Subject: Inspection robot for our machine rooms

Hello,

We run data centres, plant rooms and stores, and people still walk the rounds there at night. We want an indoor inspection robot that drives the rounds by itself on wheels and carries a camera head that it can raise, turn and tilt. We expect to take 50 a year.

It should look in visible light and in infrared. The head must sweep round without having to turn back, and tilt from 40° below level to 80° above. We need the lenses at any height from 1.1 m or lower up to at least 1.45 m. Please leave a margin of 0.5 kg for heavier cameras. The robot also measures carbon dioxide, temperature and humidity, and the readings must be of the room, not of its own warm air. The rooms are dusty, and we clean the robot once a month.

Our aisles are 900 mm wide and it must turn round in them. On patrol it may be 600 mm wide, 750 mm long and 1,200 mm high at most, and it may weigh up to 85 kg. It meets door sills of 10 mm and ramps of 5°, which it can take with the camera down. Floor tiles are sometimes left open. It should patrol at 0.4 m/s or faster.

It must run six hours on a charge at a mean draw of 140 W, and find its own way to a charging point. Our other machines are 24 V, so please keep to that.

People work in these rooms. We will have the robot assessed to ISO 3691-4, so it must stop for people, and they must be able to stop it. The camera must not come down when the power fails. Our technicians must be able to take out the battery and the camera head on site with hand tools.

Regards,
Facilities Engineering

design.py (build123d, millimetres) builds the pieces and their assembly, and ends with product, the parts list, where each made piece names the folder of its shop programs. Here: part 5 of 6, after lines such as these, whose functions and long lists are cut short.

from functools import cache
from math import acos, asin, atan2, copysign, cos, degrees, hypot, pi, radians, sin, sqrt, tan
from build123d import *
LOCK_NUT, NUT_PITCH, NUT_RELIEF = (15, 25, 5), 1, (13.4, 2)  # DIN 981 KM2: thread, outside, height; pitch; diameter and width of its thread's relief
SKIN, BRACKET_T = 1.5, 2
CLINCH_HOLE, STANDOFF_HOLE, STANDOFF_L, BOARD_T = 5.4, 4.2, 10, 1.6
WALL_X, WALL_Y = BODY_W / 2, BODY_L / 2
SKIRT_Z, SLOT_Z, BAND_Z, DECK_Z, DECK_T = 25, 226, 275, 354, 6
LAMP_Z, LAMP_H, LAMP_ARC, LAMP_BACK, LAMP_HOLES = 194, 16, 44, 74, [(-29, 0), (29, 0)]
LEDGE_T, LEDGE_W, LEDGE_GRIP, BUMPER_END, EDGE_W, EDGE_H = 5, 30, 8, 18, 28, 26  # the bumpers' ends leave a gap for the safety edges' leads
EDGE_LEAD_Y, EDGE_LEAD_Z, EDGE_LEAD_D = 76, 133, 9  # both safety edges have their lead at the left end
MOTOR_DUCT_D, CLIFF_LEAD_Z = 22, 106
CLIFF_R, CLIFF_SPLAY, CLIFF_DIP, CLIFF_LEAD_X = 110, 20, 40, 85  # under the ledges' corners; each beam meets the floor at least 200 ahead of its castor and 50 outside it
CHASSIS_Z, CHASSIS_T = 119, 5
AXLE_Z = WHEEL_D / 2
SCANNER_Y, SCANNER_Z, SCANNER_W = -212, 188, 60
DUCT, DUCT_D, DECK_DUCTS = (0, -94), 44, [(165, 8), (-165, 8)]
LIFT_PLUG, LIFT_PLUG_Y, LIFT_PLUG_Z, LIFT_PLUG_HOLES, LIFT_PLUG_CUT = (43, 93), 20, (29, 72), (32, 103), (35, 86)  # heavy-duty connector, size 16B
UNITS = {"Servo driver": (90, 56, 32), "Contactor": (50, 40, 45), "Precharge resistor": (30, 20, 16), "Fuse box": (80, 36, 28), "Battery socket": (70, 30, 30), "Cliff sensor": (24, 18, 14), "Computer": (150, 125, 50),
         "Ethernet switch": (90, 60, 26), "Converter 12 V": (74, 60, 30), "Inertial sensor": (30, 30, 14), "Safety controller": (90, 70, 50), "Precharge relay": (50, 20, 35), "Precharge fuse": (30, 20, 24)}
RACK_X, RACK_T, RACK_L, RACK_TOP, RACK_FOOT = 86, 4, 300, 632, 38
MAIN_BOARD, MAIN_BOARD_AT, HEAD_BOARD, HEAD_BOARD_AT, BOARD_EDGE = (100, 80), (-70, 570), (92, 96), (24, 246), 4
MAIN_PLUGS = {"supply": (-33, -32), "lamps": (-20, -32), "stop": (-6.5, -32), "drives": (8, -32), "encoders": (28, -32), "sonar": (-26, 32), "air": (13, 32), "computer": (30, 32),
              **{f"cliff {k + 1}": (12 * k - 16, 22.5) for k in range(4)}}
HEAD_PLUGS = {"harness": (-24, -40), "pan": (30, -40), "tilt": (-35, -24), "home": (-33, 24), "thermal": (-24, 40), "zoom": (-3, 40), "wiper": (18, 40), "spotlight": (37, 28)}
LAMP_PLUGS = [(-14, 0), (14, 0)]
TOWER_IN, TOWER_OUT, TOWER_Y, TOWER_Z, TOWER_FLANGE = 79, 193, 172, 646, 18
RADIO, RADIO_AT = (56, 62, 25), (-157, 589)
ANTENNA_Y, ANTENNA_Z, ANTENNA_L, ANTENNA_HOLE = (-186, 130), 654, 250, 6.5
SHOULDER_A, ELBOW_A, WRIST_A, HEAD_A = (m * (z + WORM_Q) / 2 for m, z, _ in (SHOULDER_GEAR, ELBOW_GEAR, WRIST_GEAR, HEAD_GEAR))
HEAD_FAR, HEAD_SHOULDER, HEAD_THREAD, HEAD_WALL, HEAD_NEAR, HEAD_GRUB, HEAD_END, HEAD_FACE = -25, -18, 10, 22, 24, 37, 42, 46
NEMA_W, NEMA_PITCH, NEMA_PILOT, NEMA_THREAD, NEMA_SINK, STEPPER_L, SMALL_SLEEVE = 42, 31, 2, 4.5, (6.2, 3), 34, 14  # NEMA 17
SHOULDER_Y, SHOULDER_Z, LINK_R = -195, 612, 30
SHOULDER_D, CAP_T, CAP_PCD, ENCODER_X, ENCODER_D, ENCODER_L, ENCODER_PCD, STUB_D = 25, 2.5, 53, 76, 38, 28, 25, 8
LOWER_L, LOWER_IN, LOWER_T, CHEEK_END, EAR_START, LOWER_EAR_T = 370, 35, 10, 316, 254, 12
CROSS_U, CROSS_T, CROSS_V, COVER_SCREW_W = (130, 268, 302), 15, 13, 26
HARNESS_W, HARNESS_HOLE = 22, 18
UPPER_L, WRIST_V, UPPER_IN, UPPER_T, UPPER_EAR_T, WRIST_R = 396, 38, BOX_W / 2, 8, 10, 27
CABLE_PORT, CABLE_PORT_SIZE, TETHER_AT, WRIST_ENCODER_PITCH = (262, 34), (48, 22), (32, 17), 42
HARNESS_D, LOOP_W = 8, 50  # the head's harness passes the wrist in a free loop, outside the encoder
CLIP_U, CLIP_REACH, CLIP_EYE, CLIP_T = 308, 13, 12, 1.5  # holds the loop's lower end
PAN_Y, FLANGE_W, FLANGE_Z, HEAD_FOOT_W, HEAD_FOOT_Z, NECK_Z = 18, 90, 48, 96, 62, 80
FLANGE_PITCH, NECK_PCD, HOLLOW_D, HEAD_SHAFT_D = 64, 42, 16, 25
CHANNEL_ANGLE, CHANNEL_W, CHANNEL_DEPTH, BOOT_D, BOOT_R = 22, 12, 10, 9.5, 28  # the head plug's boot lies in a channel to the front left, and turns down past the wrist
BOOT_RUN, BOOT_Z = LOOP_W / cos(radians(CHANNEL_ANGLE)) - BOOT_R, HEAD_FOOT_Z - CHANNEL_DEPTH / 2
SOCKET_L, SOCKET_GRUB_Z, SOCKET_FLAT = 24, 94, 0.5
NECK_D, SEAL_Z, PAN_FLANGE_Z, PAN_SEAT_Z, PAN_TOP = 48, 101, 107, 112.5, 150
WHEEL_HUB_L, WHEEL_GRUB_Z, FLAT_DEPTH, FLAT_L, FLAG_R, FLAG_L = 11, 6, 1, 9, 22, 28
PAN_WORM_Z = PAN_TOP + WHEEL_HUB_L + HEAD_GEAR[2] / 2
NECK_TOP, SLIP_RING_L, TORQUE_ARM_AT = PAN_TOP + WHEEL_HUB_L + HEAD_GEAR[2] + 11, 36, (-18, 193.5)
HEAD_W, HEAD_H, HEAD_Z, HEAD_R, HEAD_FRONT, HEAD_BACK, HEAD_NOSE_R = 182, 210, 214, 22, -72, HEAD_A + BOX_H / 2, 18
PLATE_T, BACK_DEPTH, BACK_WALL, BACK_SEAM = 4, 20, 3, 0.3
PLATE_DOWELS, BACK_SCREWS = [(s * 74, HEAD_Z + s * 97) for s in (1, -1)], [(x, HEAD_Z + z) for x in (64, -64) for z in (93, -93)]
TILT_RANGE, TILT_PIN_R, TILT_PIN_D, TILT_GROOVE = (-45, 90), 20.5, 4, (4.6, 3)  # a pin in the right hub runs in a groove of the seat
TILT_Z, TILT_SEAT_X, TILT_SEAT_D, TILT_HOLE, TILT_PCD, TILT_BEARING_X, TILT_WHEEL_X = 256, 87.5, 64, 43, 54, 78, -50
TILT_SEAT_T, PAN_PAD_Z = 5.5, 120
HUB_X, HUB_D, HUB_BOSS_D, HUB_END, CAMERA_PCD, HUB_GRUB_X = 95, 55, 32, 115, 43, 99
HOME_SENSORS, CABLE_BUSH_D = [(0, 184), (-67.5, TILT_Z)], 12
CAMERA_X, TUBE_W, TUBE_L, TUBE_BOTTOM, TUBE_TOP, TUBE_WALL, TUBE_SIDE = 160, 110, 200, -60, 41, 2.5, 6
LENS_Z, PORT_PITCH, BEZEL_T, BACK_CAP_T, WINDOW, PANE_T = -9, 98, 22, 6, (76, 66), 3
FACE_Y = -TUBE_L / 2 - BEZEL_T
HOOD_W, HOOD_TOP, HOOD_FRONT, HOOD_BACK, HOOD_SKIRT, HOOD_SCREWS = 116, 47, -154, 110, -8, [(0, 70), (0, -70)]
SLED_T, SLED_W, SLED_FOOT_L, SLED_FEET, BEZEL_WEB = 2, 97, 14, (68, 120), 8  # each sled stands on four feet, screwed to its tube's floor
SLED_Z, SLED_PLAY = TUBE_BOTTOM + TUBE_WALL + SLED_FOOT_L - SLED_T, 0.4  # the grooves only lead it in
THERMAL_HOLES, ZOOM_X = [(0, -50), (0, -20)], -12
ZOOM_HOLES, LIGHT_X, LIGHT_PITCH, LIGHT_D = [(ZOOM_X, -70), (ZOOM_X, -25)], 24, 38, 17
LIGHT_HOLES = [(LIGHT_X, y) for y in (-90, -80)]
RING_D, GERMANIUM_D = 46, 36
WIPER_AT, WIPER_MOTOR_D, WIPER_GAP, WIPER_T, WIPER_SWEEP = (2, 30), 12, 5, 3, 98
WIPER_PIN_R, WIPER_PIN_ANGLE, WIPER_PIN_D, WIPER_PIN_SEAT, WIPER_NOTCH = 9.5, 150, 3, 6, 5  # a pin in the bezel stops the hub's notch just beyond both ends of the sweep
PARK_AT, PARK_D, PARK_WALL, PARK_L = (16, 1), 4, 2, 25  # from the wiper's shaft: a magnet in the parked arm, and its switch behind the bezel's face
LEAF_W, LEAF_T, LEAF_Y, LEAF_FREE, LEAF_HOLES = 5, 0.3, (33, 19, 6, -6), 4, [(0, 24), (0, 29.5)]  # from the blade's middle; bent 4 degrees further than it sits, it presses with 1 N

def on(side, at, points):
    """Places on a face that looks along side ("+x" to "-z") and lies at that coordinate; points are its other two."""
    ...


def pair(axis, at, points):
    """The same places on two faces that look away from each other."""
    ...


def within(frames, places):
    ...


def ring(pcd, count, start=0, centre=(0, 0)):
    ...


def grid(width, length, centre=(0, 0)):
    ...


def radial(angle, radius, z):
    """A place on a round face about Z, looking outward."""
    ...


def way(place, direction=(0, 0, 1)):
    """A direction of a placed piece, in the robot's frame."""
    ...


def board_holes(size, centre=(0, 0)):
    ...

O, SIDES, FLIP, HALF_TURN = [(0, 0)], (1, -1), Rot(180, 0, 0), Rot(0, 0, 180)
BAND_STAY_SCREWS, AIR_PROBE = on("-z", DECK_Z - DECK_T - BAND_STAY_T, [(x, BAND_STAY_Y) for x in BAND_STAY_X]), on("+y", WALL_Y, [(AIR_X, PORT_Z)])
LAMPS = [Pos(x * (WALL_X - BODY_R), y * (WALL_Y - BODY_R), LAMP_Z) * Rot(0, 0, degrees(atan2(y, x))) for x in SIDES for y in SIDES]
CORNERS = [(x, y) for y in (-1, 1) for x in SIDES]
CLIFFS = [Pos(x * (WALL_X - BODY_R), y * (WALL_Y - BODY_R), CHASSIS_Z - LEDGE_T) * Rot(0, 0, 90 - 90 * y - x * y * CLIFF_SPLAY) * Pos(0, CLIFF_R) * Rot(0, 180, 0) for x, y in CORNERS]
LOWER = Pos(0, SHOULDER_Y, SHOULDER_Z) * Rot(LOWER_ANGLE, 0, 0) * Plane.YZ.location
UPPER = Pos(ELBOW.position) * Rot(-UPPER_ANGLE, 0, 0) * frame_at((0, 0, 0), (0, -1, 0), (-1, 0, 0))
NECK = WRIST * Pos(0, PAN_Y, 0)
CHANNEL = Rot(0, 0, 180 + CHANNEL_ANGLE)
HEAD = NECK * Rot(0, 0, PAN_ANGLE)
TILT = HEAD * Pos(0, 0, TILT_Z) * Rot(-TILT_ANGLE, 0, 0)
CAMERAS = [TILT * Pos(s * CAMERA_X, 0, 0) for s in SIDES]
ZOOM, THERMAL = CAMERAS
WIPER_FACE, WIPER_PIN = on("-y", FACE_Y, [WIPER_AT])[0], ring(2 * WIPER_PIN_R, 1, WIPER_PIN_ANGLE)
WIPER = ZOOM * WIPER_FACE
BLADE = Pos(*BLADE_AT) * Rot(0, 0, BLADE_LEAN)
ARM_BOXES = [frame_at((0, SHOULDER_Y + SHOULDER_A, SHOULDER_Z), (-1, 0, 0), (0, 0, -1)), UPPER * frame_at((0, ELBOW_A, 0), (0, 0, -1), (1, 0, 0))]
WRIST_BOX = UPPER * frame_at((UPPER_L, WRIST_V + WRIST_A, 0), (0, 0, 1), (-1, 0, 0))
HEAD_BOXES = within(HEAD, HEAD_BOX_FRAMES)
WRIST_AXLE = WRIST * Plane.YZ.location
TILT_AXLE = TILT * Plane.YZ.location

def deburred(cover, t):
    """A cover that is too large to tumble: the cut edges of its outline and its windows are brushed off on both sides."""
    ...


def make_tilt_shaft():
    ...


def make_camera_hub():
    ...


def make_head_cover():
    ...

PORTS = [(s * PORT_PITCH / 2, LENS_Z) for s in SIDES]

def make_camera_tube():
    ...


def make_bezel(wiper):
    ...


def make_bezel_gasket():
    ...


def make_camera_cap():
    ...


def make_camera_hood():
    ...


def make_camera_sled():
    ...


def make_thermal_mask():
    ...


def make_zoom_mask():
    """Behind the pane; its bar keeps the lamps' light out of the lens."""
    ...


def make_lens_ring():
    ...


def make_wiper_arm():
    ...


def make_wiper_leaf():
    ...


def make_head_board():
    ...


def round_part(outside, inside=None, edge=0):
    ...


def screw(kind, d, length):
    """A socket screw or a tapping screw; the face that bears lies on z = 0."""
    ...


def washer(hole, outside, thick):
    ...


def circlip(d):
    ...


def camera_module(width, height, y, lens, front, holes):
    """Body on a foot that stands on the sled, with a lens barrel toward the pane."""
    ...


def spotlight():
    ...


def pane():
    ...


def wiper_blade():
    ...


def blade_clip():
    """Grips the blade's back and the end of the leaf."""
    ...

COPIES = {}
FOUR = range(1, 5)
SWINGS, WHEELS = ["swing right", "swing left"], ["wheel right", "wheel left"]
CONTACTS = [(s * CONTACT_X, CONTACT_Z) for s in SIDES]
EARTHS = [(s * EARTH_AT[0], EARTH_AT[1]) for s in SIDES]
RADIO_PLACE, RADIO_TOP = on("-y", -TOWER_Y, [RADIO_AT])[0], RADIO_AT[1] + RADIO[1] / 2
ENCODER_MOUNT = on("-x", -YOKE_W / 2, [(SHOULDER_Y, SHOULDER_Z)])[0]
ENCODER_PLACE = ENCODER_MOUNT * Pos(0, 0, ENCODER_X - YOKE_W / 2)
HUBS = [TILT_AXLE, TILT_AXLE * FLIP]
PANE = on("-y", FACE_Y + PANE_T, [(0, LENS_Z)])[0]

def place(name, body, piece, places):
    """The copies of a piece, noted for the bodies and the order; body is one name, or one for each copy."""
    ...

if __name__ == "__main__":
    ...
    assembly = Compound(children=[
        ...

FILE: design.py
        *place("Head board", "head", make_head_board(), [HEAD * on("+y", HEAD_BACK + PLATE_T - STANDOFF_L - BOARD_T, [HEAD_BOARD_AT])[0] * HALF_TURN]),  # Head board
        *place("Head board screw", "head", screw("ISO4762", 3, 8), within(HEAD, on("-y", HEAD_BACK + PLATE_T - STANDOFF_L - BOARD_T, board_holes(HEAD_BOARD, HEAD_BOARD_AT)))),  # Head board screw
        *place("Head cover", "head", make_head_cover(), [HEAD]),  # Head cover
        *place("Head cover screw", "head", screw("ISO4762", 4, 8), within(HEAD, on("+y", HEAD_BACK + PLATE_T + 4, BACK_SCREWS))),  # Head cover screw
        # ---- Cameras
        *place("Tilt shaft", "cameras", make_tilt_shaft(), [TILT_AXLE]),  # Tilt shaft
        *place("Tilt cable bush", "cameras", round_part((-6, CABLE_BUSH_D + 0.3, 0, 15, 1), (-6, 10, 1)), [TILT_AXLE * radial(0, HEAD_SHAFT_D / 2, 0)]),  # Tilt cable bush
        *place("Tilt circlip", "cameras", circlip(25), within(TILT_AXLE, [p * FLIP for p in pair("z", TILT_BEARING_X, O)])),  # Tilt circlip
        *place("Camera hub", "cameras", make_camera_hub(), HUBS),  # Camera hub
        *place("Tilt stop pin", "cameras", round_part((0, TILT_PIN_D, 12), edge=0.4), within(HUBS[0], on("+z", TILT_SEAT_X + TILT_SEAT_T - TILT_GROOVE[1] + 0.5, [(-TILT_PIN_R, 0)]))),  # Tilt stop pin
        *place("Hub set screw", "cameras", screw("ISO4026", 5, 12), within(HUBS, [radial(0, HEAD_SHAFT_D / 2 - FLAT_DEPTH + 12, HUB_GRUB_X)])),  # Hub set screw
        *place("Hub screw", "cameras", screw("ISO10642", 4, 16), within(HUBS, on("-z", HUB_X, ring(CAMERA_PCD, 4, 45)))),  # Hub screw
        *place("Camera tube", "cameras", make_camera_tube(), [ZOOM, THERMAL * HALF_TURN]),  # Camera tube
        *place("Zoom bezel", "cameras", make_bezel(True), [ZOOM]),  # Zoom bezel
        *place("Thermal bezel", "cameras", make_bezel(False), [THERMAL]),  # Thermal bezel
        *place("Bezel gasket", "cameras", make_bezel_gasket(), CAMERAS),  # Bezel gasket
        *place("Bezel screw", "cameras", screw("ISO4762", 4, 25), within(CAMERAS, on("-y", FACE_Y + 4, PORTS))),  # Bezel screw
        *place("Camera cap", "cameras", make_camera_cap(), CAMERAS),  # Camera cap
        *place("Camera cap screw", "cameras", screw("ISO7380", 4, 16), within(CAMERAS, on("+y", TUBE_L / 2 + BACK_CAP_T, PORTS))),  # Camera cap screw
        *place("Camera hood", "cameras", deburred(make_camera_hood(), SKIN), CAMERAS),  # Camera hood
        *place("Hood screw", "cameras", screw("ISO7380", 4, 8), within(CAMERAS, on("+z", HOOD_TOP, HOOD_SCREWS))),  # Hood screw
        *place("Camera sled", "cameras", make_camera_sled(), CAMERAS),  # Camera sled
        *place("Sled foot", "cameras", washer(3, STANDOFF_HOLE, SLED_FOOT_L), within(CAMERAS, on("-z", SLED_Z + SLED_T, grid(*SLED_FEET)))),  # Sled foot
        *place("Sled foot screw", "cameras", screw("ISO10642", 3, 10), within(CAMERAS, on("-z", TUBE_BOTTOM, grid(*SLED_FEET)))),  # Sled foot screw
        *place("Zoom camera", "cameras", camera_module(48, 56, (-98, -8), 40, -116, ZOOM_HOLES), [ZOOM]),  # Zoom camera
        *place("Thermal camera", "cameras", camera_module(46, 46, (-72, 0), 38, -113, THERMAL_HOLES), [THERMAL]),  # Thermal camera
        *place("Spotlight", "cameras", spotlight(), [ZOOM]),  # Spotlight
        *place("Sled screw", "cameras", screw("ISO4762", 3, 8), within(ZOOM, on("-z", SLED_Z, ZOOM_HOLES + LIGHT_HOLES)) + within(THERMAL, on("-z", SLED_Z, THERMAL_HOLES))),  # Sled screw
        *place("Zoom window", "cameras", pane(), [ZOOM * PANE]),  # Zoom window
        *place("Zoom mask", "cameras", make_zoom_mask(), [ZOOM * PANE]),  # Zoom mask
        *place("Thermal mask", "cameras", make_thermal_mask(), [THERMAL * PANE]),  # Thermal mask
        *place("Lens ring", "cameras", make_lens_ring(), [THERMAL * PANE]),  # Lens ring
        *place("Thermal window", "cameras", round_part((PANE_T - 1, GERMANIUM_D, PANE_T + 1)), [THERMAL * PANE]),  # Thermal window
        *place("Wiper gearmotor", "cameras", round_part((-38, WIPER_MOTOR_D - 0.1, -3), (-38, 0, -9.2, 3.1, -3)), [WIPER]),  # Wiper gearmotor
        *place("Wiper shaft", "wiper", round_part((-9, 3, WIPER_GAP + 3)), [WIPER]),  # Wiper shaft
        *place("Wiper arm", "wiper", make_wiper_arm(), [WIPER]),  # Wiper arm
        *place("Wiper set screw", "wiper", screw("ISO4026", 3, 5), [WIPER * radial(180, 1.5 + 5, 4)]),  # Wiper set screw
        *place("Wiper leaf", "wiper", make_wiper_leaf(), [WIPER * BLADE]),  # Wiper leaf
        *place("Wiper leaf screw", "wiper", screw("ISO4762", 2, 3), within(WIPER * BLADE, on("+z", WIPER_GAP + WIPER_T + LEAF_T, LEAF_HOLES))),  # Wiper leaf screw
        *place("Wiper blade", "wiper", wiper_blade(), [WIPER * BLADE]),  # Wiper blade
        *place("Blade clip", "wiper", blade_clip(), [WIPER * BLADE]),  # Blade clip
        *place("Wiper stop pin", "cameras", round_part((0, WIPER_PIN_D, 12), edge=0.3), within(WIPER, on("+z", -WIPER_PIN_SEAT, WIPER_PIN))),  # Wiper stop pin
        *place("Park magnet", "wiper", round_part((0, PARK_D, WIPER_T), edge=0.2), within(WIPER, on("+z", WIPER_GAP, [PARK_AT]))),  # Park magnet
        *place("Park switch", "cameras", round_part((0, PARK_D, PARK_L)), within(WIPER, on("-z", -PARK_WALL, [PARK_AT]))),  # Park switch
    ])

    def made(folder, material, finish):
        return {"folder": folder, "material": material, "finish": finish}

    def bought(name, finish, grams, threads=(), **more):
        return {"bought": name, "finish": finish, "grams": grams, **({"threads": threads} if threads else {}), **more}

    def tapped(places, d, depth):
        return [{"male": False, "d": d, "pitch": {3: 0.5, 4: 0.7, 5: 0.8, 6: 1}.get(d, 1), "from": p.position, "to": (p * Pos(0, 0, -depth)).position} for p in places]

    def stud(d, pitch, start, end):
        return [{"male": True, "d": d, "pitch": pitch, "from": [0, 0, start], "to": [0, 0, end]}]

    def copies(name, share=(1, 1)):
        """The names of a piece's copies; share (k, n) takes the k-th of n equal runs, and a range takes those numbers."""
        count = len(COPIES[name])
        return [f"{name}-{k}" for k in (share if isinstance(share, range) else range((share[0] - 1) * count // share[1] + 1, share[0] * count // share[1] + 1))]

    def place_of(copy):
        name, _, number = copy.rpartition("-")
        return COPIES[name][int(number) - 1][1]

    def fit(name, travel, share=(1, 1), direction=(0, 0, 1), together=None):
        """Steps that bring copies in along a direction of their own; those that come the same way share a step."""
        steps = {}
        for copy in copies(name, share):
            heading = way(place_of(copy), direction) * copysign(1, travel)
            step = steps.setdefault((*(round(v, 3) for v in heading), together and copy), {"put": [], "from": heading, "travel": abs(travel)})
            step["put"] += [copy] + ([together + copy[len(name):]] if together else [])
        return list(steps.values())

    def first(name, share=(1, 1), together=None):
        return [{"put": copies(name, share) + (copies(together, share) if together else [])}]

    def bearing(name, travel, share=(1, 1)):
        return fit(name + " outer", travel, share, together=name + " inner")

    def group(name, steps, frame, *moves):
        """Built on the bench, then brought in; the moves lead from its place outward, in that frame."""
        path = [way(frame, move) for move in moves]
        return [{"group": name, "steps": steps}, {"put": ["@" + name], **({"path": path} if path[1:] else {"from": path[0].normalized(), "travel": path[0].length})}]

    def each(a, b, kind):
        """Joins of the copies of a to those of b, in equal runs."""
        a, b = (copies(n) if isinstance(n, str) else n for n in (a, b))
        return [[copy, b[k * len(b) // len(a)], kind] for k, copy in enumerate(a)]

    def hinge(name, on_body, moves, frame, axis=(0, 0, 1), span=None, **more):
        return {"name": name, "type": "hinge", "on": on_body, "moves": moves, "at": frame.position, "axis": way(frame, axis), **({"range": span} if span else {}), **more}

    WHITE, PALE, GREY = "#e6e6e0 paint", "#d2cfcc paint", "#757674 paint"
    CASTOR, BUFFER = "swivel castor 80 mm, 98 high, 60 kg", "polyurethane buffer 22 x 48 on a two-hole steel foot, with a domed steel cap"
    WHEEL_MOTOR = "brushless geared motor 24 V 100 W, 8 N m after its planetary 25:1, with encoder and a 12 N m brake at the output"
    ARM_MOTOR = "brushless geared motor 24 V 100 W, 5.9 N m after its planetary 23:1, with encoder and a 9 N m brake at the output"
    WRIST_MOTOR = "brushless geared motor 24 V 30 W, 2.6 N m after its planetary 51:1, with encoder and a 5 N m brake at the output"
    STEPPER, WIPER_MOTOR = "stepper motor NEMA 17, 1.2 A, 0.3 N m", "12 mm geared motor 12 V 1 W, 298:1, with a two-channel encoder and suppressor"
    SHOULDER_ENCODER, WRIST_ENCODER = (f"bearingless magnetic absolute encoder {kind}, magnet hub 8, 5 V, RS-485" for kind in ("38 mm", "34 mm, flat"))
    ELBOW_ENCODER, SLIP_RING = "absolute encoder 48 mm, through hub 25, 5 V, RS-485", "metal-cased capsule slip ring 16 mm, 24 ways of 2 A, rated for two Ethernet links, with torque arm"
    THRUST_BEARING, WORM_BEARING = "double-row angular contact ball bearing 3202-2RS, 15 x 35 x 15.9", "angular contact ball bearing 7002-2RS, 15 x 32 x 9"
    LOCKING_NUT, BRIGHT = bought("lock nut DIN 981 KM2, M15 x 1", "steel", 10, tapped([Pos(0, 0, LOCK_NUT[2])], LOCK_NUT[0], LOCK_NUT[2])), {"finish": "zinc steel"}

    def worm_wheel(kind, gear, grams, threads=()):
        return bought(f"throated CuSn12 {kind}, module {gear[0]:g}, {gear[1]} teeth, for a right-hand worm of one start, supplied bored and keyed", "bronze", grams, threads, material="phosphor bronze")

    PANEL_NUT = {d: tapped(on("-z", 0, O), d, high) for d, high in ((16, 4), (22, 5))}

    STOP_PAD = bought("polyurethane buffer 15 x 11 with M4 stud", "black rubber", 5, stud(4, 0.7, 0, -8))
    WORLD, X, Y = Pos(), (1, 0, 0), (0, 1, 0)
    TOWERS = ["Tower frame right-1", "Tower frame left-1"]

    def castor(k):
        return [{"put": [f"Castor {part}-{k}" for part in ("plate", "fork", "wheel")], "from": [0, 0, -1], "travel": 130}]

    def running_gear(k):
        one = (k, 2)
        return group(f"swing arm {k}", first("Swing arm", one) + fit("Pivot bush", 20, one) + fit("Spring seat", 15, (k, 4)) + fit("Spring seat screw", 15, (k, 4)) + fit("Wheel gearmotor", -70, one, together="Wheel motor shaft") + fit("Wheel motor screw", 40, one)
                     + fit("Drive wheel", 45, one) + fit("Wheel washer", 20, one) + fit("Wheel screw, thread lock", 30, one), WORLD, (0, 0, -160))

    def bracket(name, k, nuts, first_nut, count):
        """Its clinch nuts are pressed in on the bench."""
        return group(f"{name.lower()} {k}", first(name, range(k, k + 1)) + fit(nuts, 10, range(first_nut, first_nut + count)), place_of(f"{name}-{k}"), (0, 0, 30))

    def angle_brackets(*numbers):
        return [step for k in numbers for step in bracket("Angle bracket", k, "Angle clinch nut", 2 * k - 5, 2)]

    def head_wheel(k, frame, *moves):
        return group(f"head wheel {k}", first("Head wheel", (k, 2)) + fit("Home flag", 15, (k, 2)), frame, *moves)

    def lamp(k):
        return group(f"lamp {k}", first("Lamp lens", (k, 4)) + fit("Lamp board", -15, (k, 4)) + fit("Lamp screw", 15, (k, 4)), LAMPS[k - 1], (-40, 0, 0))

    def skirt(k):
        return group(f"skirt {k}", first(("Skirt right", "Skirt left")[k - 1]) + lamp(2 * k - 1) + lamp(2 * k) + fit("Skirt grommet", 10, (range(1, 3), range(3, 7))[k - 1]), WORLD, (SIDES[k - 1] * 240, 0, 0))

    def housing(k):
        one, hand_name = (k, 2), ("right", "left")[k - 1]
        steps = first("Plinth wall", one) + fit("Plinth side", -20, one, X) + fit("Plinth top", 40, one)
        steps += group(f"tower {k}", first(f"Tower frame {hand_name}") + fit("Tower clinch nut", 20, one), WORLD, (0, 0, 20))
        steps += fit("Fan", -20, one) + fit("Fan screw", 15, one) + fit("Stop button", 45, one) + fit("Stop button nut", 45, one) + fit(("Main switch", "Reset button")[k - 1], 30) + fit("Switch nut", 25, (k, 3))
        steps += fit("Bonding screw", 15, one) + fit("Bonding nut", 15, one)
        if k == 2:
            steps += fit("Radio", 20) + fit("Radio screw", 15) + fit("Antenna riser", 20)
        else:
            steps += fit("Brake release button", 30) + fit("Switch nut", 25, (3, 3))
        return group(f"housing {k}", steps, WORLD, (0, 0, 320))

    def arm_drive(k):
        one = (k, 2)
        rotor = first("Arm worm", one) + bearing("Arm thrust bearing", 40, one) + fit("Arm worm nut", 25, one)
        return first("Arm worm box", one) + group(f"arm worm {k}", rotor, ARM_BOXES[k - 1], (0, 0, 110)) + bearing("Arm tail bearing", 20, one) + fit("Arm sleeve", 30, one) \
            + fit("Arm gearmotor", 30, one, together="Arm motor shaft") + fit("Arm motor screw", 20, one)

    def head_drive(k):
        one = (k, 2)
        rotor = first("Head worm", one) + bearing("Head tail bearing", 15, one) + bearing("Head thrust bearing", 30, one)  # both are pressed on the bare worm, whose other end stands on the anvil
        rotor += fit("Head worm circlip", 20, one) + fit("Head sleeve", 20, one) + fit("Stepper", 25, one, together="Stepper shaft") + fit("Head worm set screw", 15, one)
        steps = first("Head worm box", one) + group(f"head worm {k}", rotor, HEAD_BOXES[k - 1], (0, 0, 75)) + fit("Stepper screw", 35, one)
        return group(f"head drive {k}", steps, HEAD, (0, -50, 0)) + fit("Head box screw", 15, one)

    def camera(k):
        one = (k, 2)
        if k == 1:
            sled = fit("Zoom camera", 20) + fit("Spotlight", 20, direction=X) + fit("Sled screw", 15, range(1, 5))
            front = first("Zoom bezel") + fit("Zoom mask", 15) + fit("Zoom window", 10) + fit("Wiper gearmotor", -40, together="Wiper shaft") + fit("Park switch", 25) + fit("Wiper stop pin", 10)
            front += group("wiper", first("Wiper arm") + fit("Park magnet", 10) + fit("Wiper leaf", 10) + fit("Wiper leaf screw", 10) + fit("Wiper blade", -15, direction=(-1, 0, 0)) + fit("Blade clip", -30, direction=Y), WIPER, (0, 0, 20)) + fit("Wiper set screw", 12)
        else:
            sled = fit("Thermal camera", 20) + fit("Sled screw", 15, range(5, 7))
            front = first("Thermal bezel") + fit("Thermal mask", 10) + group("thermal lens", first("Lens ring") + fit("Thermal window", -10), THERMAL, (0, -15, 0))
        steps = first("Camera tube", one) + fit("Camera hub", -20, one) + fit("Hub screw", 20, one) + fit("Tilt stop pin", -15) * (k == 1) + group(f"sled {k}", first("Camera sled", one) + fit("Sled foot", -20, one) + sled, CAMERAS[k - 1], (0, -220, 0))
        steps += fit("Sled foot screw", 15, one) + fit("Bezel gasket", -30, one, Y) + group(f"bezel {k}", front, CAMERAS[k - 1], (0, -40, 0)) + fit("Bezel screw", 35, one) + fit("Camera cap", 15, one, Y) + fit("Camera cap screw", 25, one)
        return group(f"camera {k}", steps, HUBS[k - 1], (0, 0, 40)) + fit("Hub set screw", 120, one) + fit("Camera hood", 70, one) + fit("Hood screw", 15, one)

    base_order = (
        first("Chassis plate")
        + bracket("Front bracket", 1, "Front clinch nut", 1, 4) + [step for k in FOUR for step in bracket("Skirt bracket", k, "Skirt clinch nut", 3 * k - 2, 3)] + [step for k in (1, 2) for step in bracket("Hatch jamb", k, "Skirt clinch nut", 3 * k + 10, 3)]
        + fit("Angle bracket", 30, range(1, 3)) + angle_brackets(12) + fit("Chassis bracket screw", 12) + fit("Pivot block", -70) + fit("Pivot block screw", 25) + fit("Post", 30) + fit("Post screw", 30)
        + fit("Castor block", -30) + [step for k in FOUR for step in castor(k)] + fit("Castor washer", 130) + fit("Castor screw", 130)
        + fit("Droop stop", 15) + fit("Spring seat", 15, (2, 2)) + fit("Spring seat screw", 15, (2, 2)) + fit("Wheel spring", -20)
        + running_gear(1) + running_gear(2) + fit("Pivot pin", -60) + fit("Pivot circlip", 12) + fit("Chassis grommet", 15)
        + fit("Servo driver", 40, range(1, 3)) + fit("Battery socket", 40) + fit("Chassis unit screw", 12)
        + group("scanner", first("Scanner bracket") + fit("Laser scanner", 20) + fit("Scanner screw", 15), WORLD, (0, 0, 120)) + fit("Scanner foot screw", 12)
        + fit("Battery rail", 20) + fit("Rail screw", 15) + fit("Battery strap", 120) + fit("Strap screw", 12) + skirt(1) + skirt(2) + fit("Skirt screw", 12) + fit("Charging contact", 30) + fit("Contact nut", 25) + fit("Ledge stay", 40, direction=X) + fit("Stay screw", 20)
        + [step for k in (1, 2) for step in group(f"bumper {k}", first("Bumper ledge", (k, 2)) + fit("Cliff sensor", 20, (k, 2)) + fit("Cliff sensor screw", 12, (k, 2)) + fit("Safety edge", -320, (k, 2), Y), WORLD, (0, -320 * SIDES[k - 1], 0))]
        + fit("Ledge screw", 105) + fit("Stay tip screw", 15)
        + fit("Slot floor", 140) + fit("Slot floor screw", 12) + fit("Slot floor grommet", 15)
        + group("deck", first("Deck") + fit("Deck grommet", 15) + fit("Lift socket", 20) + fit("Lift socket screw", 15) + angle_brackets(3, 4, 5, 6, 7) + fit("Band bracket screw", 15)
                + group("band", first("Band") + fit("Band stay", 20, direction=Y), WORLD, (0, 0, -90)) + fit("Band stay screw", 15) + fit("Band screw", 12) + fit("Ultrasonic sensor", 35) + fit("Air sensor", 30) + fit("Air sensor nut", 25), WORLD, (0, 0, 100))
        + fit("Deck screw", 30)
        + angle_brackets(8, 9, 10, 11) + fit("Plinth bracket screw", 15)
        + group("right rack", first("Rack right") + fit("Controller standoff", -15), WORLD, (0, 0, 20)) + fit("Rack left", 20) + fit("Rack screw", 15)
        + fit("Servo driver", 40, range(3, 6)) + [step for name in ("Safety controller", "Contactor", "Precharge fuse", "Precharge relay", "Precharge resistor", "Fuse box", "Computer", "Ethernet switch", "Converter 12 V", "Inertial sensor") for step in fit(name, 70)]
        + fit("Rack unit screw", 12) + fit("Controller board", 30) + fit("Controller screw", 15))
    lower_link = (
        first("Lower cheek", (2, 2)) + fit("Shoulder hub", 30, (2, 2)) + fit("Shoulder sector", 30) + fit("Shoulder hub", 30, (1, 2)) + fit("Cross piece", 40) + fit("Lower cheek", 20, (1, 2))
        + fit("Sector screw", 50) + fit("Lower cheek screw", 30))  # tightened on a mandrel; the pins go in once the shaft has lined the stack up
    cover = [{"put": ["Lower cover-1"], "from": way(LOWER, (-5, 1, 0)).normalized(), "travel": 50}] + fit("Rest buffer", 15, together="Rest buffer plate") + fit("Buffer screw", 15)
    pedestal = (
        first("Pedestal foot") + fit("Pedestal", 20) + fit("Column screw", 60) + fit("Shoulder stop", 15) + fit("Foot dowel", -20) + fit("Shoulder box dowel", 15)
        + group("shoulder drive", arm_drive(1), WORLD, (0, 100, 0)) + fit("Shoulder box screw", 65) + fit("Shoulder gaiter", 60, direction=Y)
        + group("lower link", lower_link + cover + fit("Lower cover screw", 15), WORLD, (0, -8, 0), (0, -20, 120))
        + group("shoulder shaft", first("Shoulder shaft") + fit("Shoulder key", -15, direction=X), LOWER, (0, 0, 170)) + fit("Sector pin", 130)
        + fit("Nose strip", -30, direction=Y) + fit("Shoulder shim", 60) + bearing("Shoulder bearing", 60) + fit("Shoulder cap", 15)
        + group("shoulder encoder", first("Encoder mount") + fit("Shoulder encoder", 15, together="Shoulder encoder hub") + fit("Encoder screw", 25), ENCODER_MOUNT, (0, 0, 40)) + fit("Shoulder cap screw", 15))
    wrist_rotor = first("Wrist worm") + bearing("Wrist worm bearing", 50, (1, 2)) + fit("Wrist sleeve", 50, (1, 2)) + bearing("Wrist worm bearing", 35, (2, 2)) + fit("Wrist worm nut", 25)
    wrist_drive = (
        first("Wrist worm box") + group("wrist worm", wrist_rotor, WRIST_BOX, (0, 0, 100)) + fit("Wrist sleeve", 25, (2, 2)) + fit("Wrist gearmotor", 25, together="Wrist motor shaft") + fit("Wrist motor screw", 20)
        + fit("Wrist hood", -50) + fit("Wrist hood screw", 12))
    tongue = (
        first("Wrist bracket") + fit("Wrist wheel", 70, direction=X) + group("wrist shaft", first("Wrist shaft") + fit("Wrist key", -12, direction=X), WRIST_AXLE, (0, 0, 80))
        + fit("Wrist pin", 40) + fit("Wrist shim", 40) + bearing("Wrist bearing", 40))
    elbow = (
        first("Elbow shaft") + fit("Elbow wheel key", -12, direction=X) + fit("Elbow wheel", 80) + fit("Elbow spacer", 60) + fit("Elbow guard left", 70) + fit("Elbow guard right", -70)
        + group("right ear", first("Upper ear right") + bearing("Elbow bearing", 25, (2, 2)), UPPER, (0, 0, -50))
        + group("left ear", first("Upper ear left") + bearing("Elbow bearing", 25, (1, 2)) + fit("Elbow encoder", -30, together="Elbow encoder hub") + fit("Tether screw", 25), UPPER, (0, 0, 60)))
    upper_link = (
        first("Upper cheek right") + group("tongue", tongue, UPPER, (0, 0, 60)) + group("wrist drive", wrist_drive, UPPER, (0, 3.3, 0), (-90, 0, 0), (0, 0, 80)) + fit("Wrist box screw", 25, (2, 2))
        + fit("Cross bar", 40) + fit("Bar screw", 25, (2, 2)) + group("elbow drive", arm_drive(2), UPPER, (0, 0, 60)) + fit("Upper cheek left", 40) + fit("Bar screw", 25, (1, 2)) + fit("Wrist box screw", 25, (1, 2))
        + fit("Wrist encoder", 20, together="Wrist encoder hub") + fit("Wrist encoder screw", 15) + fit("Port grommet", 15) + fit("Clip spacer", 10) + fit("Harness clip", 10) + fit("Clip screw", 25)
        + group("elbow", elbow, UPPER, (0, -70, 0)) + fit("Upper ear dowel", 35) + fit("Upper ear screw", 35)
        + fit("Elbow guard screw", 12) + fit("Top cover", 70, direction=Y) + fit("Belly cover", -20, direction=Y) + fit("Upper cover screw", 15) + fit("Elbow shim", 25) + fit("Elbow ear key", -12, direction=X))
    head_order = (
        first("Head foot") + fit("Neck", 20) + fit("Neck screw", 40) + fit("Neck seal", 90)
        + group("head body", first("Head body") + fit("Plate dowel", 15) + group("pan bearings", first("Pan housing") + bearing("Pan bearing", 20, (1, 2)) + fit("Pan spacer", 40) + bearing("Pan bearing", 20, (2, 2)), HEAD, (0, 0, -55)) + fit("Pan housing screw", 20), HEAD, (0, 0, 90))
        + head_wheel(1, HEAD, (0, 0, NECK_TOP - PAN_TOP + 4), (0, 110, 0)) + fit("Head wheel set screw", 60, (1, 2)) + [{"put": ["Neck circlip-1"], "path": [[0, 0, 20], way(HEAD, (0, 110, 0))]}]
        # Socket and slip ring are wired together on the bench; the socket goes down the neck first, hanging on its lead
        + [{"put": ["Head socket-1"], "path": [[0, 0, NECK_TOP - NECK_Z + 16], way(HEAD, (0, 110, 0))]}, {"put": ["Slip ring-1", "Slip ring rotor-1"], "path": [[0, 0, SLIP_RING_L + 16], way(HEAD, (0, 110, 0))]}]
        + fit("Socket set screw", 30) + fit("Slip ring set screw", 60)
        + head_wheel(2, HEAD, (0, 110, 0)) + fit("Tilt shaft", 240) + fit("Tilt cable bush", 15) + fit("Tilt circlip", -50) + fit("Head wheel set screw", 60, (2, 2))
        + [step for k in (1, 2) for step in group(f"tilt seat {k}", first("Tilt seat", (k, 2)) + bearing("Tilt bearing", -15, (k, 2)) + fit("Tilt seal", 12, (k, 2)), HEAD, (50 * SIDES[k - 1], 0, 0))] + fit("Tilt seat screw", 20)
        + group("drive plate", first("Drive plate") + fit("Head standoff", -15) + head_drive(1) + head_drive(2) + fit("Home sensor", 20) + fit("Home sensor screw", 15) + fit("Head board", -20) + fit("Head board screw", 15), HEAD, (0, 70, 0))
        + fit("Plate screw", 25) + fit("Torque arm screw", 15) + fit("Head cover", 30, direction=Y) + fit("Head cover screw", 40) + camera(1) + camera(2))
    # The head is built and tested on the bench, and set down as one unit over its studs; an open spanner reaches the nuts from the side.
    under_head = lambda name: [{"put": copies(name, (k, 2)), "path": [[0, 0, 9], [s * 80, 0, 0]]} for k, s in zip((1, 2), SIDES)]
    head_mount = fit("Head stud", 45) + fit("Head dowel", 15) + fit("Head plug", 40) + fit("Head plug screw", 15) + group("head", head_order, NECK, (0, 0, 40)) + under_head("Head foot washer") + under_head("Head nut")
    closing_order = (
        fit("Tower cover right", 150) + group("left cover", first("Tower cover left") + fit("Antenna socket", 15) + fit("Antenna nut", 15), WORLD, (0, 0, 15), (-130, 0, 0))
        + [step for k, s in enumerate(SIDES) for step in [{"put": copies("Tower screw", range(6 * k + 1, 6 * k + 5)), "path": [[0, 0, 12], [s * 120, 0, 0]]}] + fit("Tower screw", 12, range(6 * k + 5, 6 * k + 7))]
        + fit("Antenna", 12) + fit("Battery", 360, direction=Y) + group("hatch", first("Battery hatch") + fit("Battery pad", 10), WORLD, (0, 20, 0)) + fit("Hatch screw", 12))
    # The upper link goes sideways into the right ear, and the left ear closes on it: no fork has to slide over painted cheeks.
    lower_ear = lambda k: fit("Lower ear", 25, (k, 2)) + fit("Lower ear pin", 30, (k, 2)) + fit("Lower ear screw", 45, (k, 2))
    lift = pedestal + lower_ear(1) + group("upper link", upper_link, LOWER, (0, 0, -14), (140, 0, 0)) + lower_ear(2) + fit("Elbow cap", 15) + fit("Elbow cap screw, thread lock", 25)

    def cable(d, *route, finish="black rubber", free_to=()):
        """Straight runs between corners, with bends of 3.5 diameters; a body's name stands before the corners that it carries. From the last it may run on in a free curve."""
        body, corners = "base", []
        for item in route:
            if isinstance(item, str):
                body = item
            else:
                corners += [(body, Vector(p)) for p in (item if isinstance(item, list) else [item])]
        runs = [b - a for (_, a), (_, b) in zip(corners, corners[1:])]
        through = [[*corners[0], runs[0].normalized()]]
        for (body, corner), before, after in zip(corners[1:], runs, runs[1:]):
            tangent = max(3.5 * d * tan(radians(before.get_angle(after)) / 2), 1)
            through += [[body, corner + run.normalized() * (s * tangent), run.normalized()] for s, run in ((-1, before), (1, after))]
        return {"d": d, "finish": finish, "through": through + [[*corners[-1], runs[-1].normalized()], *free_to]}

    def points(frame, *spots):
        return [(frame * Pos(*spot)).position for spot in spots]

    def lead(frame, spot, length):
        """A cable's way out of a plug, along the frame's Z."""
        return points(frame * Pos(*spot), (0, 0, 0), (0, 0, length))

    def plug(copy, way_number, reach):
        """Out of one of a unit's ways, as far as that height on the chassis or that distance from the middle in a housing."""
        name = copy.rpartition("-")[0]
        length, width, height = UNITS[name]
        half = {"Fuse box": (0.12, 0.21, 0.29, 0.38), "Safety controller": (0.11, 0.166, 0.222, 0.278, 0.334, 0.39)}.get(name, (0.13, 0.25, 0.37))
        ways = [-share for share in half[::-1]] + list(half)
        return socket(place_of(copy) * Pos(ways[way_number - 1] * length, width / 2 - 8.5, height), reach)

    def socket(frame, reach):
        start = frame.position
        return [start, Vector(copysign(reach, start.X), start.Y, start.Z) if abs(way(frame).X) > 0.5 else Vector(start.X, start.Y, reach)]

    def controller(name, reach):
        return socket(place_of("Controller board-1") * Pos(*MAIN_PLUGS[name], BOARD_T), reach)

    def head_plug(name, length):
        return lead(place_of("Head board-1"), (*HEAD_PLUGS[name], BOARD_T), length)

    def lamp_plug(k, end, length):
        return lead(place_of(f"Lamp board-{k}"), (*LAMP_PLUGS[end], 0), -length)

    def duct(offset, *heights):
        return [(DUCT[0] + offset[0], DUCT[1] + offset[1], z) for z in heights]

    def deck_duct(x, y, z):
        """From under the deck up into a housing, x from the middle and y from the duct's."""
        return [(x, DECK_DUCTS[0][1] + y, height) for height in (z, DECK_Z + 26)]

    def upstairs(offset, low, level, x, y):
        """From the chassis through the slot floor, under the deck, and up into a housing."""
        return [*duct(offset, low, level), (offset[0], -22, level), *deck_duct(x, y, level)]

    def to_lift(x, y, level, way_number, across=0):
        """Down out of a housing, and up into one of the lift socket's seven ways."""
        return deck_duct(x, y, level)[::-1] + [(across, LIFT_PLUG_Y + 12 * (way_number - 4), z) for z in (level, DECK_Z - DECK_T)]

    def lift_way(way_number, height):
        return [(0, LIFT_PLUG_Y + 12 * (way_number - 4), z) for z in (DECK_Z + LIFT_PLUG_Z[1], height)]

    def lift_run(k, way_number, end=56):
        """From the lift plug in a loop as long as the raised link needs, along the lower link and round the back of the elbow shaft."""
        x, v, w, r = LIFT_LANES[k]
        return [lift_way(way_number, 462 + 5 * k), (x, 175 + v, 470), (x, 175 + v, 556 + v), "lower", points(LOWER, (102, -110 + v, x), (102, v, x), (CROSS_U[2] + 12, v, x), (LOWER_L, -r - 20, w)),
                "upper", points(UPPER, (-r - 22, r, -w), (end, r, -w))]

    def head_lead(name, x, z, y):
        """From its plug round the head board's edge, through the drive plate's window, and forward to y."""
        return head_plug(name, 19) + points(HEAD, (x, BOARD_FACE + 19, z), (x, y, z))

    LIFT_LANES = [(HARNESS_W - 3.5, 0, 18.8, 25.7), (HARNESS_W + 4.5, 0, 24.2, 19.3), (HARNESS_W + 0.6, -6, 17.3, 18.2), (HARNESS_W + 0.5, 6.2, 25.5, 25.8)]  # across, up, then across and radius at the elbow
    RED, GREY_LEAD, BLUE, YELLOW = "#b02a20 plastic", "grey plastic", "#2c4a78 plastic", "#d8c020 plastic"
    MOTOR_FUSES, LOGIC_FUSES, LOW_FUSES, SAFETY = "Fuse box-1", "Fuse box-2", "Fuse box-3", "Safety controller-1"
    BOARD_FACE, LIFT_MOTORS = HEAD_BACK + PLATE_T - STANDOFF_L, ["Servo driver-3", "Servo driver-4", "Servo driver-5"]

    # Supply rails. Each load has a two-core lead of its own, fused at its source for the copper in it:
    #   10 mm: 6 mm2, 40 A; 7 mm: 1.5 mm2, 15 A; 6 mm: 1 mm2, 10 A; 5 mm: 0.75 mm2, 7.5 A; 4 mm: 0.34 mm2, 3 A; 3 and 2.5 mm: 0.25 and 0.14 mm2, 2 and 1 A.
    #   Battery, 25.6 V: LiFePO4 pack with a 40 A and a 10 A breaker behind the hatch, which are also its isolators. The two rear contacts charge it at 10 A and are dead away from the dock.
    #   Motor rail, 40 A: two contactors in series, each on its own output of the safety controller. It closes the first with the precharge relay, the second 0.5 s later, and then opens the relay.
    #     Precharge, 2.6 A at most: from between the contactors in 6 mm2 to a 3 A fuse, then relay, 10 ohm resistor and a 3 A way of fuse box 1. At a stop all three open, so no one welded contact keeps the rail live.
    #     Fuse box 1: servo drivers 1 to 4, 15 A each; servo driver 5, 5 A; the head's stepper drivers, 2 A, which the head board's tracks and plug bear. All drives at their rating take 24 A; the wheels and the lift never draw their peaks together.
    #   Logic rail, 10 A: key switch. Fuse box 2: safety controller and its coils 2 A; controller board and lamps 3 A; converter 7.5 A; scanner 2 A; head board 3 A; brake release 3 A.
    #   12 V, 10 A: converter. Fuse box 3: computer 5 A; Ethernet switch, radio and each fan 1 A. 12 V, 2 A: head board; cameras, spotlight, wiper.
    #   5 V, 1 A: controller board; output encoders, sonar, cliff and air sensors. 5 V, 0.5 A: head board; home switches.
    # Drives and their cables
    #   Wheel motors, 5 A (10 A peak), with brake and encoder: servo drivers 1 and 2, a 7 mm hybrid cable each. While the release button is held it feeds both brakes, and the robot can be pushed.
    #   Shoulder and elbow motors, 5 A (9 A peak), with brake and encoder: servo drivers 3 and 4, 7 mm hybrid cables.
    #   Wrist motor, 1.6 A (3 A peak), with brake and encoder: servo driver 5, 5 mm hybrid cable.
    #   Pan and tilt steppers, 1.2 A: two A4988 on the head board, 4 mm cables. Wiper motor, 0.3 A, with its two-channel encoder and park switch, and spotlight: head board, 2.5 mm cables.
    # Sensors and stop circuit
    #   Shoulder, elbow and wrist encoders: RS-485 input of the controller board, 4 mm cables. Home switches: head board.
    #   Sonar, cliff and air sensors: inputs of the controller board; each cliff sensor has its own plug and pin, and a broken lead reads as a drop. Inertial sensor: the computer's USB.
    #   Tilt switch: on the controller board; beyond 2 degrees it bars raising the head, and driving with it up.
    #   Ethernet switch: radio on way 1, computer on 2, zoom camera on 3, scanner on 4, thermal camera on 5.
    #   Safety controller: a stop drops both contactors and the precharge relay, whose mirror contacts it reads; the brakes then close, and the computer stays on.
    #     Stop buttons (ways 2 and 8) and safety edges (4) latch until the reset button (3) is pressed. After the scanner's protective field (5) it starts again by itself, 2 s after the field is clear.
    #     The controller board (10) reads both kinds of stop, and asks by two outputs for the patrol, creep, reverse or dock field. The safety controller switches the scanner to it, and holds
    #     the wheels to that field's speed and direction by the drivers' encoder outputs (11 and 12); the reverse field leaves the front out, so that the robot can back away from what stays there.
    # All that goes to the lift parts at the lift plug, and the 8 mm head harness (both rails, RS-485, two Ethernet links) again at the head plug; a slip ring takes it through the pan axis.
    cables = [
        # Battery, charging and motor rail
        cable(10, plug("Battery socket-1", 4, 186), upstairs((9, 0), 199, 292, 172, -6), plug("Contactor-1", 1, 172)[::-1], finish=RED),
        *(cable(5, (x, WALL_Y - 20, z), (x, 205, z), (x / 4, 130, 116), (x / 4, -35, 116), (x / 10, -62, 96), duct((x / 10, 2), 96, 195), plug("Battery socket-1", number, 195)[::-1], finish=colour)
          for (x, z), number, colour in zip(CONTACTS, (6, 1), (RED, "black rubber"))),
        cable(10, plug("Contactor-1", 4, 172), plug("Contactor-2", 6, 172)[::-1], finish=RED),
        cable(10, plug("Contactor-2", 1, 172), plug(MOTOR_FUSES, 1, 172)[::-1], finish=RED),
        cable(10, plug("Contactor-2", 6, 172), plug("Precharge fuse-1", 6, 172)[::-1], finish=RED),
        cable(4, plug("Precharge fuse-1", 3, 142), plug("Precharge relay-1", 1, 142)[::-1], finish=RED),
        cable(4, plug("Precharge relay-1", 6, 146), plug("Precharge resistor-1", 5, 146)[::-1], finish=RED),
        cable(4, plug("Precharge resistor-1", 2, 136), plug(MOTOR_FUSES, 8, 136)[::-1], finish=RED),
        *(cable(d, plug(MOTOR_FUSES, 2 + k, 150), plug(driver, 1, 150)[::-1], finish=RED) for k, (driver, d) in enumerate(zip(LIFT_MOTORS, (7, 7, 5)))),
        *(cable(7, plug(f"Servo driver-{k}", 1, 198), (s * 14, -163, 198), upstairs((s * 5, -10), 198, 300, 158, 4 + s * 4), plug(MOTOR_FUSES, 4 + k, 158)[::-1], finish=RED) for k, s in zip((1, 2), SIDES)),
        # Logic rail and 12 V
        cable(6, plug("Battery socket-1", 3, 186), upstairs((-6, 6), 200, 306, 177, 4), (177, 100, 610), lead(place_of("Main switch-1"), (0, 0, -20), -48)[::-1], finish=RED),
        cable(6, lead(place_of("Main switch-1"), (3, 3, -20), -24), (150, 118, 585), (150, 70, 585), plug(LOGIC_FUSES, 1, 150)[::-1], finish=RED),
        cable(3, plug(LOGIC_FUSES, 2, 165), plug(SAFETY, 1, 165)[::-1], finish=RED),
        cable(4, plug(LOGIC_FUSES, 3, 140), controller("supply", 140)[::-1], finish=RED),
        cable(5, plug(LOGIC_FUSES, 4, 170), deck_duct(170, 11, 330)[::-1], deck_duct(-160, 10, 330), plug("Converter 12 V-1", 2, 160)[::-1], finish=RED),
        cable(3, (-9, SCANNER_Y + SCANNER_W / 2, 208), (-9, -166, 208), upstairs((-12, -10), 208, 287, 163, -12), plug(LOGIC_FUSES, 5, 163)[::-1], finish=RED),
        cable(4, plug(LOGIC_FUSES, 7, 140), (140, 112, 560), lead(place_of("Brake release button-1"), (0, 0, -20), -22)[::-1], finish=RED),
        *(cable(4, plug(f"Servo driver-{k}", 5, 206), (s * 18, -158, 206), upstairs((s * 11, -12), 206, 282, 160 + s * 2, 12), (160 + s * 2, 105, 545), lead(place_of("Brake release button-1"), (s * 3, 3, -20), -36)[::-1], finish=RED)
          for k, s in zip((1, 2), SIDES)),
        cable(6, plug("Converter 12 V-1", 4, 150), plug(LOW_FUSES, 1, 150)[::-1], finish=RED),
        cable(5, plug(LOW_FUSES, 2, 160), plug("Computer-1", 6, 160)[::-1], finish=RED),
        cable(2.5, plug(LOW_FUSES, 3, 135), plug("Ethernet switch-1", 6, 135)[::-1], finish=RED),
        cable(2.5, lead(RADIO_PLACE, (0, -4, 0), -22), (-175, -126, 522), plug(LOW_FUSES, 4, 175)[::-1], finish=RED),
        cable(2.5, plug(LOW_FUSES, 5, 150), lead(place_of("Fan-2"), (0, 0, 1), -25)[::-1]),
        cable(2.5, plug(LOW_FUSES, 6, 168), deck_duct(-168, 15, 338)[::-1], deck_duct(166, 15, 338), (166, 130, 490), lead(place_of("Fan-1"), (0, 0, 1), -25)[::-1]),
        *(cable(2.5, (x, 8 - TOWER_Y, z), (x, 18 - TOWER_Y, z), (copysign(RACK_X + 22, x), -RACK_L / 2 + 8, z + 22), (copysign(RACK_X + RACK_T, x), -RACK_L / 2 + 8, z + 22), finish=YELLOW) for x, z in EARTHS),
        # Stop circuit
        cable(4, lead(place_of("Stop button-1"), (0, 0, -36), -30), (170, 106, 560), plug(SAFETY, 8, 170)[::-1], finish=YELLOW),
        cable(4, lead(place_of("Stop button-2"), (0, 0, -36), -30), (-176, 55, 560), deck_duct(-176, 0, 328)[::-1], deck_duct(178, 6, 328), plug(SAFETY, 2, 178)[::-1], finish=YELLOW),
        cable(3, lead(place_of("Reset button-1"), (0, 0, -20), -25), (-172, 127, 560), deck_duct(-172, 8, 322)[::-1], deck_duct(163, 6, 322), plug(SAFETY, 3, 163)[::-1], finish=YELLOW),
        *(cable(4, plug(f"Contactor-{k}", 3, 163 + 3 * k), plug(SAFETY, 5 + k, 163 + 3 * k)[::-1], finish=YELLOW) for k in (1, 2)),
        cable(4, plug("Precharge relay-1", 3, 160), plug(SAFETY, 9, 160)[::-1], finish=YELLOW),
        cable(4, plug(SAFETY, 10, 162), controller("stop", 162)[::-1], finish=YELLOW),
        *(cable(3, plug(f"Servo driver-{k}", 2, 214), (s * 24, -160, 214), upstairs((s * 15, 2), 214, 296 + 2 * s, 170 + s, -12), plug(SAFETY, 10 + k, 170 + s)[::-1], finish=YELLOW) for k, s in zip((1, 2), SIDES)),
        cable(4, (9, SCANNER_Y + SCANNER_W / 2, 208), (9, -166, 208), upstairs((14, -7), 208, 316, 174, 10), plug(SAFETY, 5, 174)[::-1], finish=YELLOW),
        *(cable(3, [(-WALL_X - LEDGE_W - 16, s * y, CHASSIS_Z - LEDGE_T / 2) for y in (BUMPER_END, 4)], [(x, y, EDGE_LEAD_Z) for x, y in ((-WALL_X - 15, s * 4), (-WALL_X - 15, s * EDGE_LEAD_Y), *turn)], (*turn[-1], 212), (-30, -52, 212),
                upstairs((s * 4, 14), 212, 310, 164 + 2 * s, 2), plug(SAFETY, 4, 164 + 2 * s)[::-1], finish=YELLOW)
          for s, turn in ((-1, [(-110, -EDGE_LEAD_Y)]), (1, [(-192, EDGE_LEAD_Y), (-192, -EDGE_LEAD_Y - 4), (-116, -EDGE_LEAD_Y - 4)]))),
        # Wheel motors and the drive bus
        *(cable(7, swing, (s * 36, -26, AXLE_Z), (s * 36, -60, AXLE_Z), "base", [(s * 86, -60, z) for z in (AXLE_Z, 190)], plug(f"Servo driver-{k}", 6, 190)[::-1]) for k, s, swing in zip((1, 2), SIDES, SWINGS)),
        cable(3, plug("Servo driver-2", 4, 186), (-40, -176, 186), (40, -176, 186), plug("Servo driver-1", 3, 186)[::-1], finish=GREY_LEAD),
        cable(3, plug("Servo driver-1", 4, 212), (30, -160, 212), upstairs((16, 4), 212, 284, 155, -8), plug(LIFT_MOTORS[2], 3, 155)[::-1], finish=GREY_LEAD),
        *(cable(3, plug(a, 4, 136), plug(b, 3, 136)[::-1], finish=GREY_LEAD) for a, b in zip(LIFT_MOTORS[1:], LIFT_MOTORS)),
        cable(3, plug(LIFT_MOTORS[0], 4, 142), controller("drives", 142)[::-1], finish=GREY_LEAD),
        # Lamps, in one chain that leaves the battery's way free
        cable(3, lamp_plug(1, 1, 88), (119, -45, 204), (20, -45, 204), upstairs((11, 11), 204, 316, 153, 2), (153, 40, 500), controller("lamps", 153)[::-1]),
        cable(3, lamp_plug(1, 0, 88), lamp_plug(2, 1, 88)[::-1]), cable(3, lamp_plug(4, 0, 88), lamp_plug(3, 1, 88)[::-1]),
        cable(3, lamp_plug(2, 0, 24), [(s * 70, -254, LAMP_Z) for s in SIDES], lamp_plug(4, 1, 24)[::-1]),
        # Sensors and data
        *(cable(3, points(at, (12 * x * y, 0, 8), (36 * x * y, 0, 8)), [(x * CLIFF_LEAD_X, y * reach, CLIFF_LEAD_Z) for reach in (286, 250)],
                *([(x * 20, 150, 115.5), (x * 20, -35, 115.5)] if y > 0 else [(x * 75, -160, CLIFF_LEAD_Z)]), (x * 2, DUCT[1] + y * 30, 98), duct((x * 2, y * 5), 98), upstairs((2 * x - 13, 2 * y + 6), 215, 294 + x + 2 * y, 156 + x, 10 + y),
                (156 + x, 50, 520), controller(f"cliff {k}", 156 + x)[::-1], finish=GREY_LEAD) for k, at, (x, y) in zip(FOUR, CLIFFS, CORNERS)),
        *(cable(3, lead(place_of(f"Ultrasonic sensor-{k}"), (0, 0, -24), -40), (s * 100, y, 318), deck_duct(175, -6, 318), (175, 40, 520), controller("sonar", 175)[::-1], finish=GREY_LEAD)
          for k, s, y in ((1, 1, 100), (2, -1, 100), (3, 1, -40), (4, -1, -20))),
        cable(3, lead(AIR_PROBE[0], (0, 0, -20), -40), (100, 110, 324), deck_duct(171, 13, 324), (171, 45, 520), controller("air", 171)[::-1], finish=GREY_LEAD),
        cable(4, controller("computer", 158), (158, 45, 520), deck_duct(158, -3, 331)[::-1], deck_duct(-163, -3, 331), (-163, 52, 520), plug("Computer-1", 5, 163)[::-1], finish=GREY_LEAD),
        cable(3, plug("Inertial sensor-1", 2, 155), plug("Computer-1", 4, 155)[::-1], finish=GREY_LEAD),
        cable(5, plug("Ethernet switch-1", 2, 160), plug("Computer-1", 2, 160)[::-1], finish=BLUE),
        cable(5, lead(RADIO_PLACE, (0, 0, 0), -30), (-170, -130, 530), plug("Ethernet switch-1", 1, 170)[::-1], finish=BLUE),
        cable(3, (RADIO_AT[0], ANTENNA_Y[1], TOWER_Z - 7), (RADIO_AT[0], ANTENNA_Y[1], TOWER_Z - 19), (RADIO_AT[0] - 8, 60, TOWER_Z - 19), plug("Computer-1", 3, 165)[::-1]),
        cable(5, (0, SCANNER_Y + SCANNER_W / 2, 204), (0, -165, 204), upstairs((-14, -3), 204, 280, -165, -10), plug("Ethernet switch-1", 4, 165)[::-1], finish=BLUE),
        # To the lift socket
        cable(7, plug(LIFT_MOTORS[0], 6, 160), to_lift(160, -6, 300, 1)),
        cable(4, controller("encoders", 162), to_lift(162, -14, 324, 2)),
        cable(7, plug(LIFT_MOTORS[1], 6, 168), to_lift(168, 0, 308, 3)),
        cable(5, plug(LIFT_MOTORS[2], 6, 173), to_lift(173, -12, 318, 4)),
        cable(4, controller("encoders", 166), to_lift(166, -5, 326, 5)),
        cable(5, plug(MOTOR_FUSES, 7, 176), to_lift(176, -2, 322, 6, 8), finish=RED),
        cable(4, plug(LOGIC_FUSES, 6, 180), to_lift(180, 2, 312, 6), finish=RED),
        cable(3, plug("Computer-1", 1, 155), to_lift(-155, -2, 334, 6, -8), finish=GREY_LEAD),
        *(cable(5, plug("Ethernet switch-1", number, x), to_lift(-x, -6, 314, 7, across), finish=BLUE) for number, x, across in ((3, 171, 5), (5, 158, -5))),
        # Lift
        cable(7, lift_way(1, 452), points(ARM_BOXES[0], (0, 21, SHOULDER_Z - 452))),
        cable(4, points(ENCODER_PLACE, (0, ENCODER_D / 2, 18), (0, 30, 18)), (-71, -184, 522), (-71, -135, 520), (-25, -80, 500), lift_way(2, 480)[::-1]),
        cable(7, *lift_run(1, 3, 36), points(UPPER, (68, 23, -23), (104, 16, -16), (135, 14, -14), (172, 37.2, -14))),
        cable(5, *lift_run(2, 4, 36), points(UPPER, (66, 21.5, -16), (100, 22, -22), (145, 30, -22), (215, 30, -22), (250, 30, 0), (250, WRIST_V + WRIST_A - 16, 0))),
        cable(4, *lift_run(3, 5, 30), points(UPPER, (52, 6, -19), (52, 6, 21), (22, 10, 21))),
        cable(3, "upper", points(UPPER, (24, 3, 21), (100, 17, 21), (145, 30, 21), (CABLE_PORT[0] - 18, 28, 21), (CABLE_PORT[0] + 14, 28, 39), (UPPER_L - 45, 28, 40), (UPPER_L - 14, WRIST_V - 10, 40))),
        # From its clip to the plug's boot the harness is 125 long; the two are never more than 112 apart, and the loop bends to a radius of 26 at the least
        cable(HARNESS_D, *lift_run(0, 7), points(UPPER, (120, 26, -16), (150, 30, -16), (CABLE_PORT[0] - 44, 33, -16), *((u, CABLE_PORT[1], LOOP_W) for u in (CABLE_PORT[0] + 20, CLIP_U + 14)), (UPPER_L - 30, 13, LOOP_W), (UPPER_L - 15, 20, LOOP_W)),
              free_to=[["wrist", *points(NECK * CHANNEL, (BOOT_RUN + BOOT_R, 0, BOOT_Z - BOOT_R)), (0, 0, 1)]]),
        cable(6, "wrist", points(NECK, (0, 0, NECK_Z - 4 + SOCKET_L), (0, 0, NECK_TOP - SLIP_RING_L))),
        # Head and cameras
        cable(5, "head", head_lead("harness", 74, 232, 18), points(HEAD, (0, -3, 215), (0, -3, TORQUE_ARM_AT[1] + 3))),
        cable(4, "head", head_lead("pan", 74, 216, -8), points(HEAD, *((HEAD_FACE + 25, y, PAN_WORM_Z) for y in (-8, HEAD_A - NEMA_W / 2)))),
        cable(4, "head", head_lead("tilt", -26, 220, -8), points(HEAD, *((TILT_WHEEL_X, y, 186) for y in (-8, HEAD_A - NEMA_W / 2)))),
        *(cable(2.5, "head", head_lead("home", -26, level, 36), points(HEAD, *((x + dx, y, z + dz) for dx, y, dz in run)))
          for (x, z), level, run in zip(HOME_SENSORS, (262, 276), ([(-21, 30, 40), (-21, 30, 0), (-5, 34, 0)], [(40, 36, 42), (0, 36, 42), (0, 36, 5)]))),
        *(cable(4, "head", points(HEAD, (s * 2.3, 2, TORQUE_ARM_AT[1] + 3), (s * 2.3, 2, 213), (s * 2.3, 36, 222)), "cameras", points(TILT, (s * 2.3, 36, 0), (s * 2.3, -2, 0), (s * 128, -2, 0)),
                points(frame, (-s * 32, 34, 0), (0, 34, 0), (0, back, 0)), finish=BLUE) for s, frame, back in zip(SIDES, CAMERAS, (-8, 0))),
        cable(1.5, "cameras", points(WIPER, *((*at, z) for at, depths in ((PARK_AT, (-PARK_WALL - PARK_L, -48)), ((3, 1), (-48, -38))) for z in depths))),
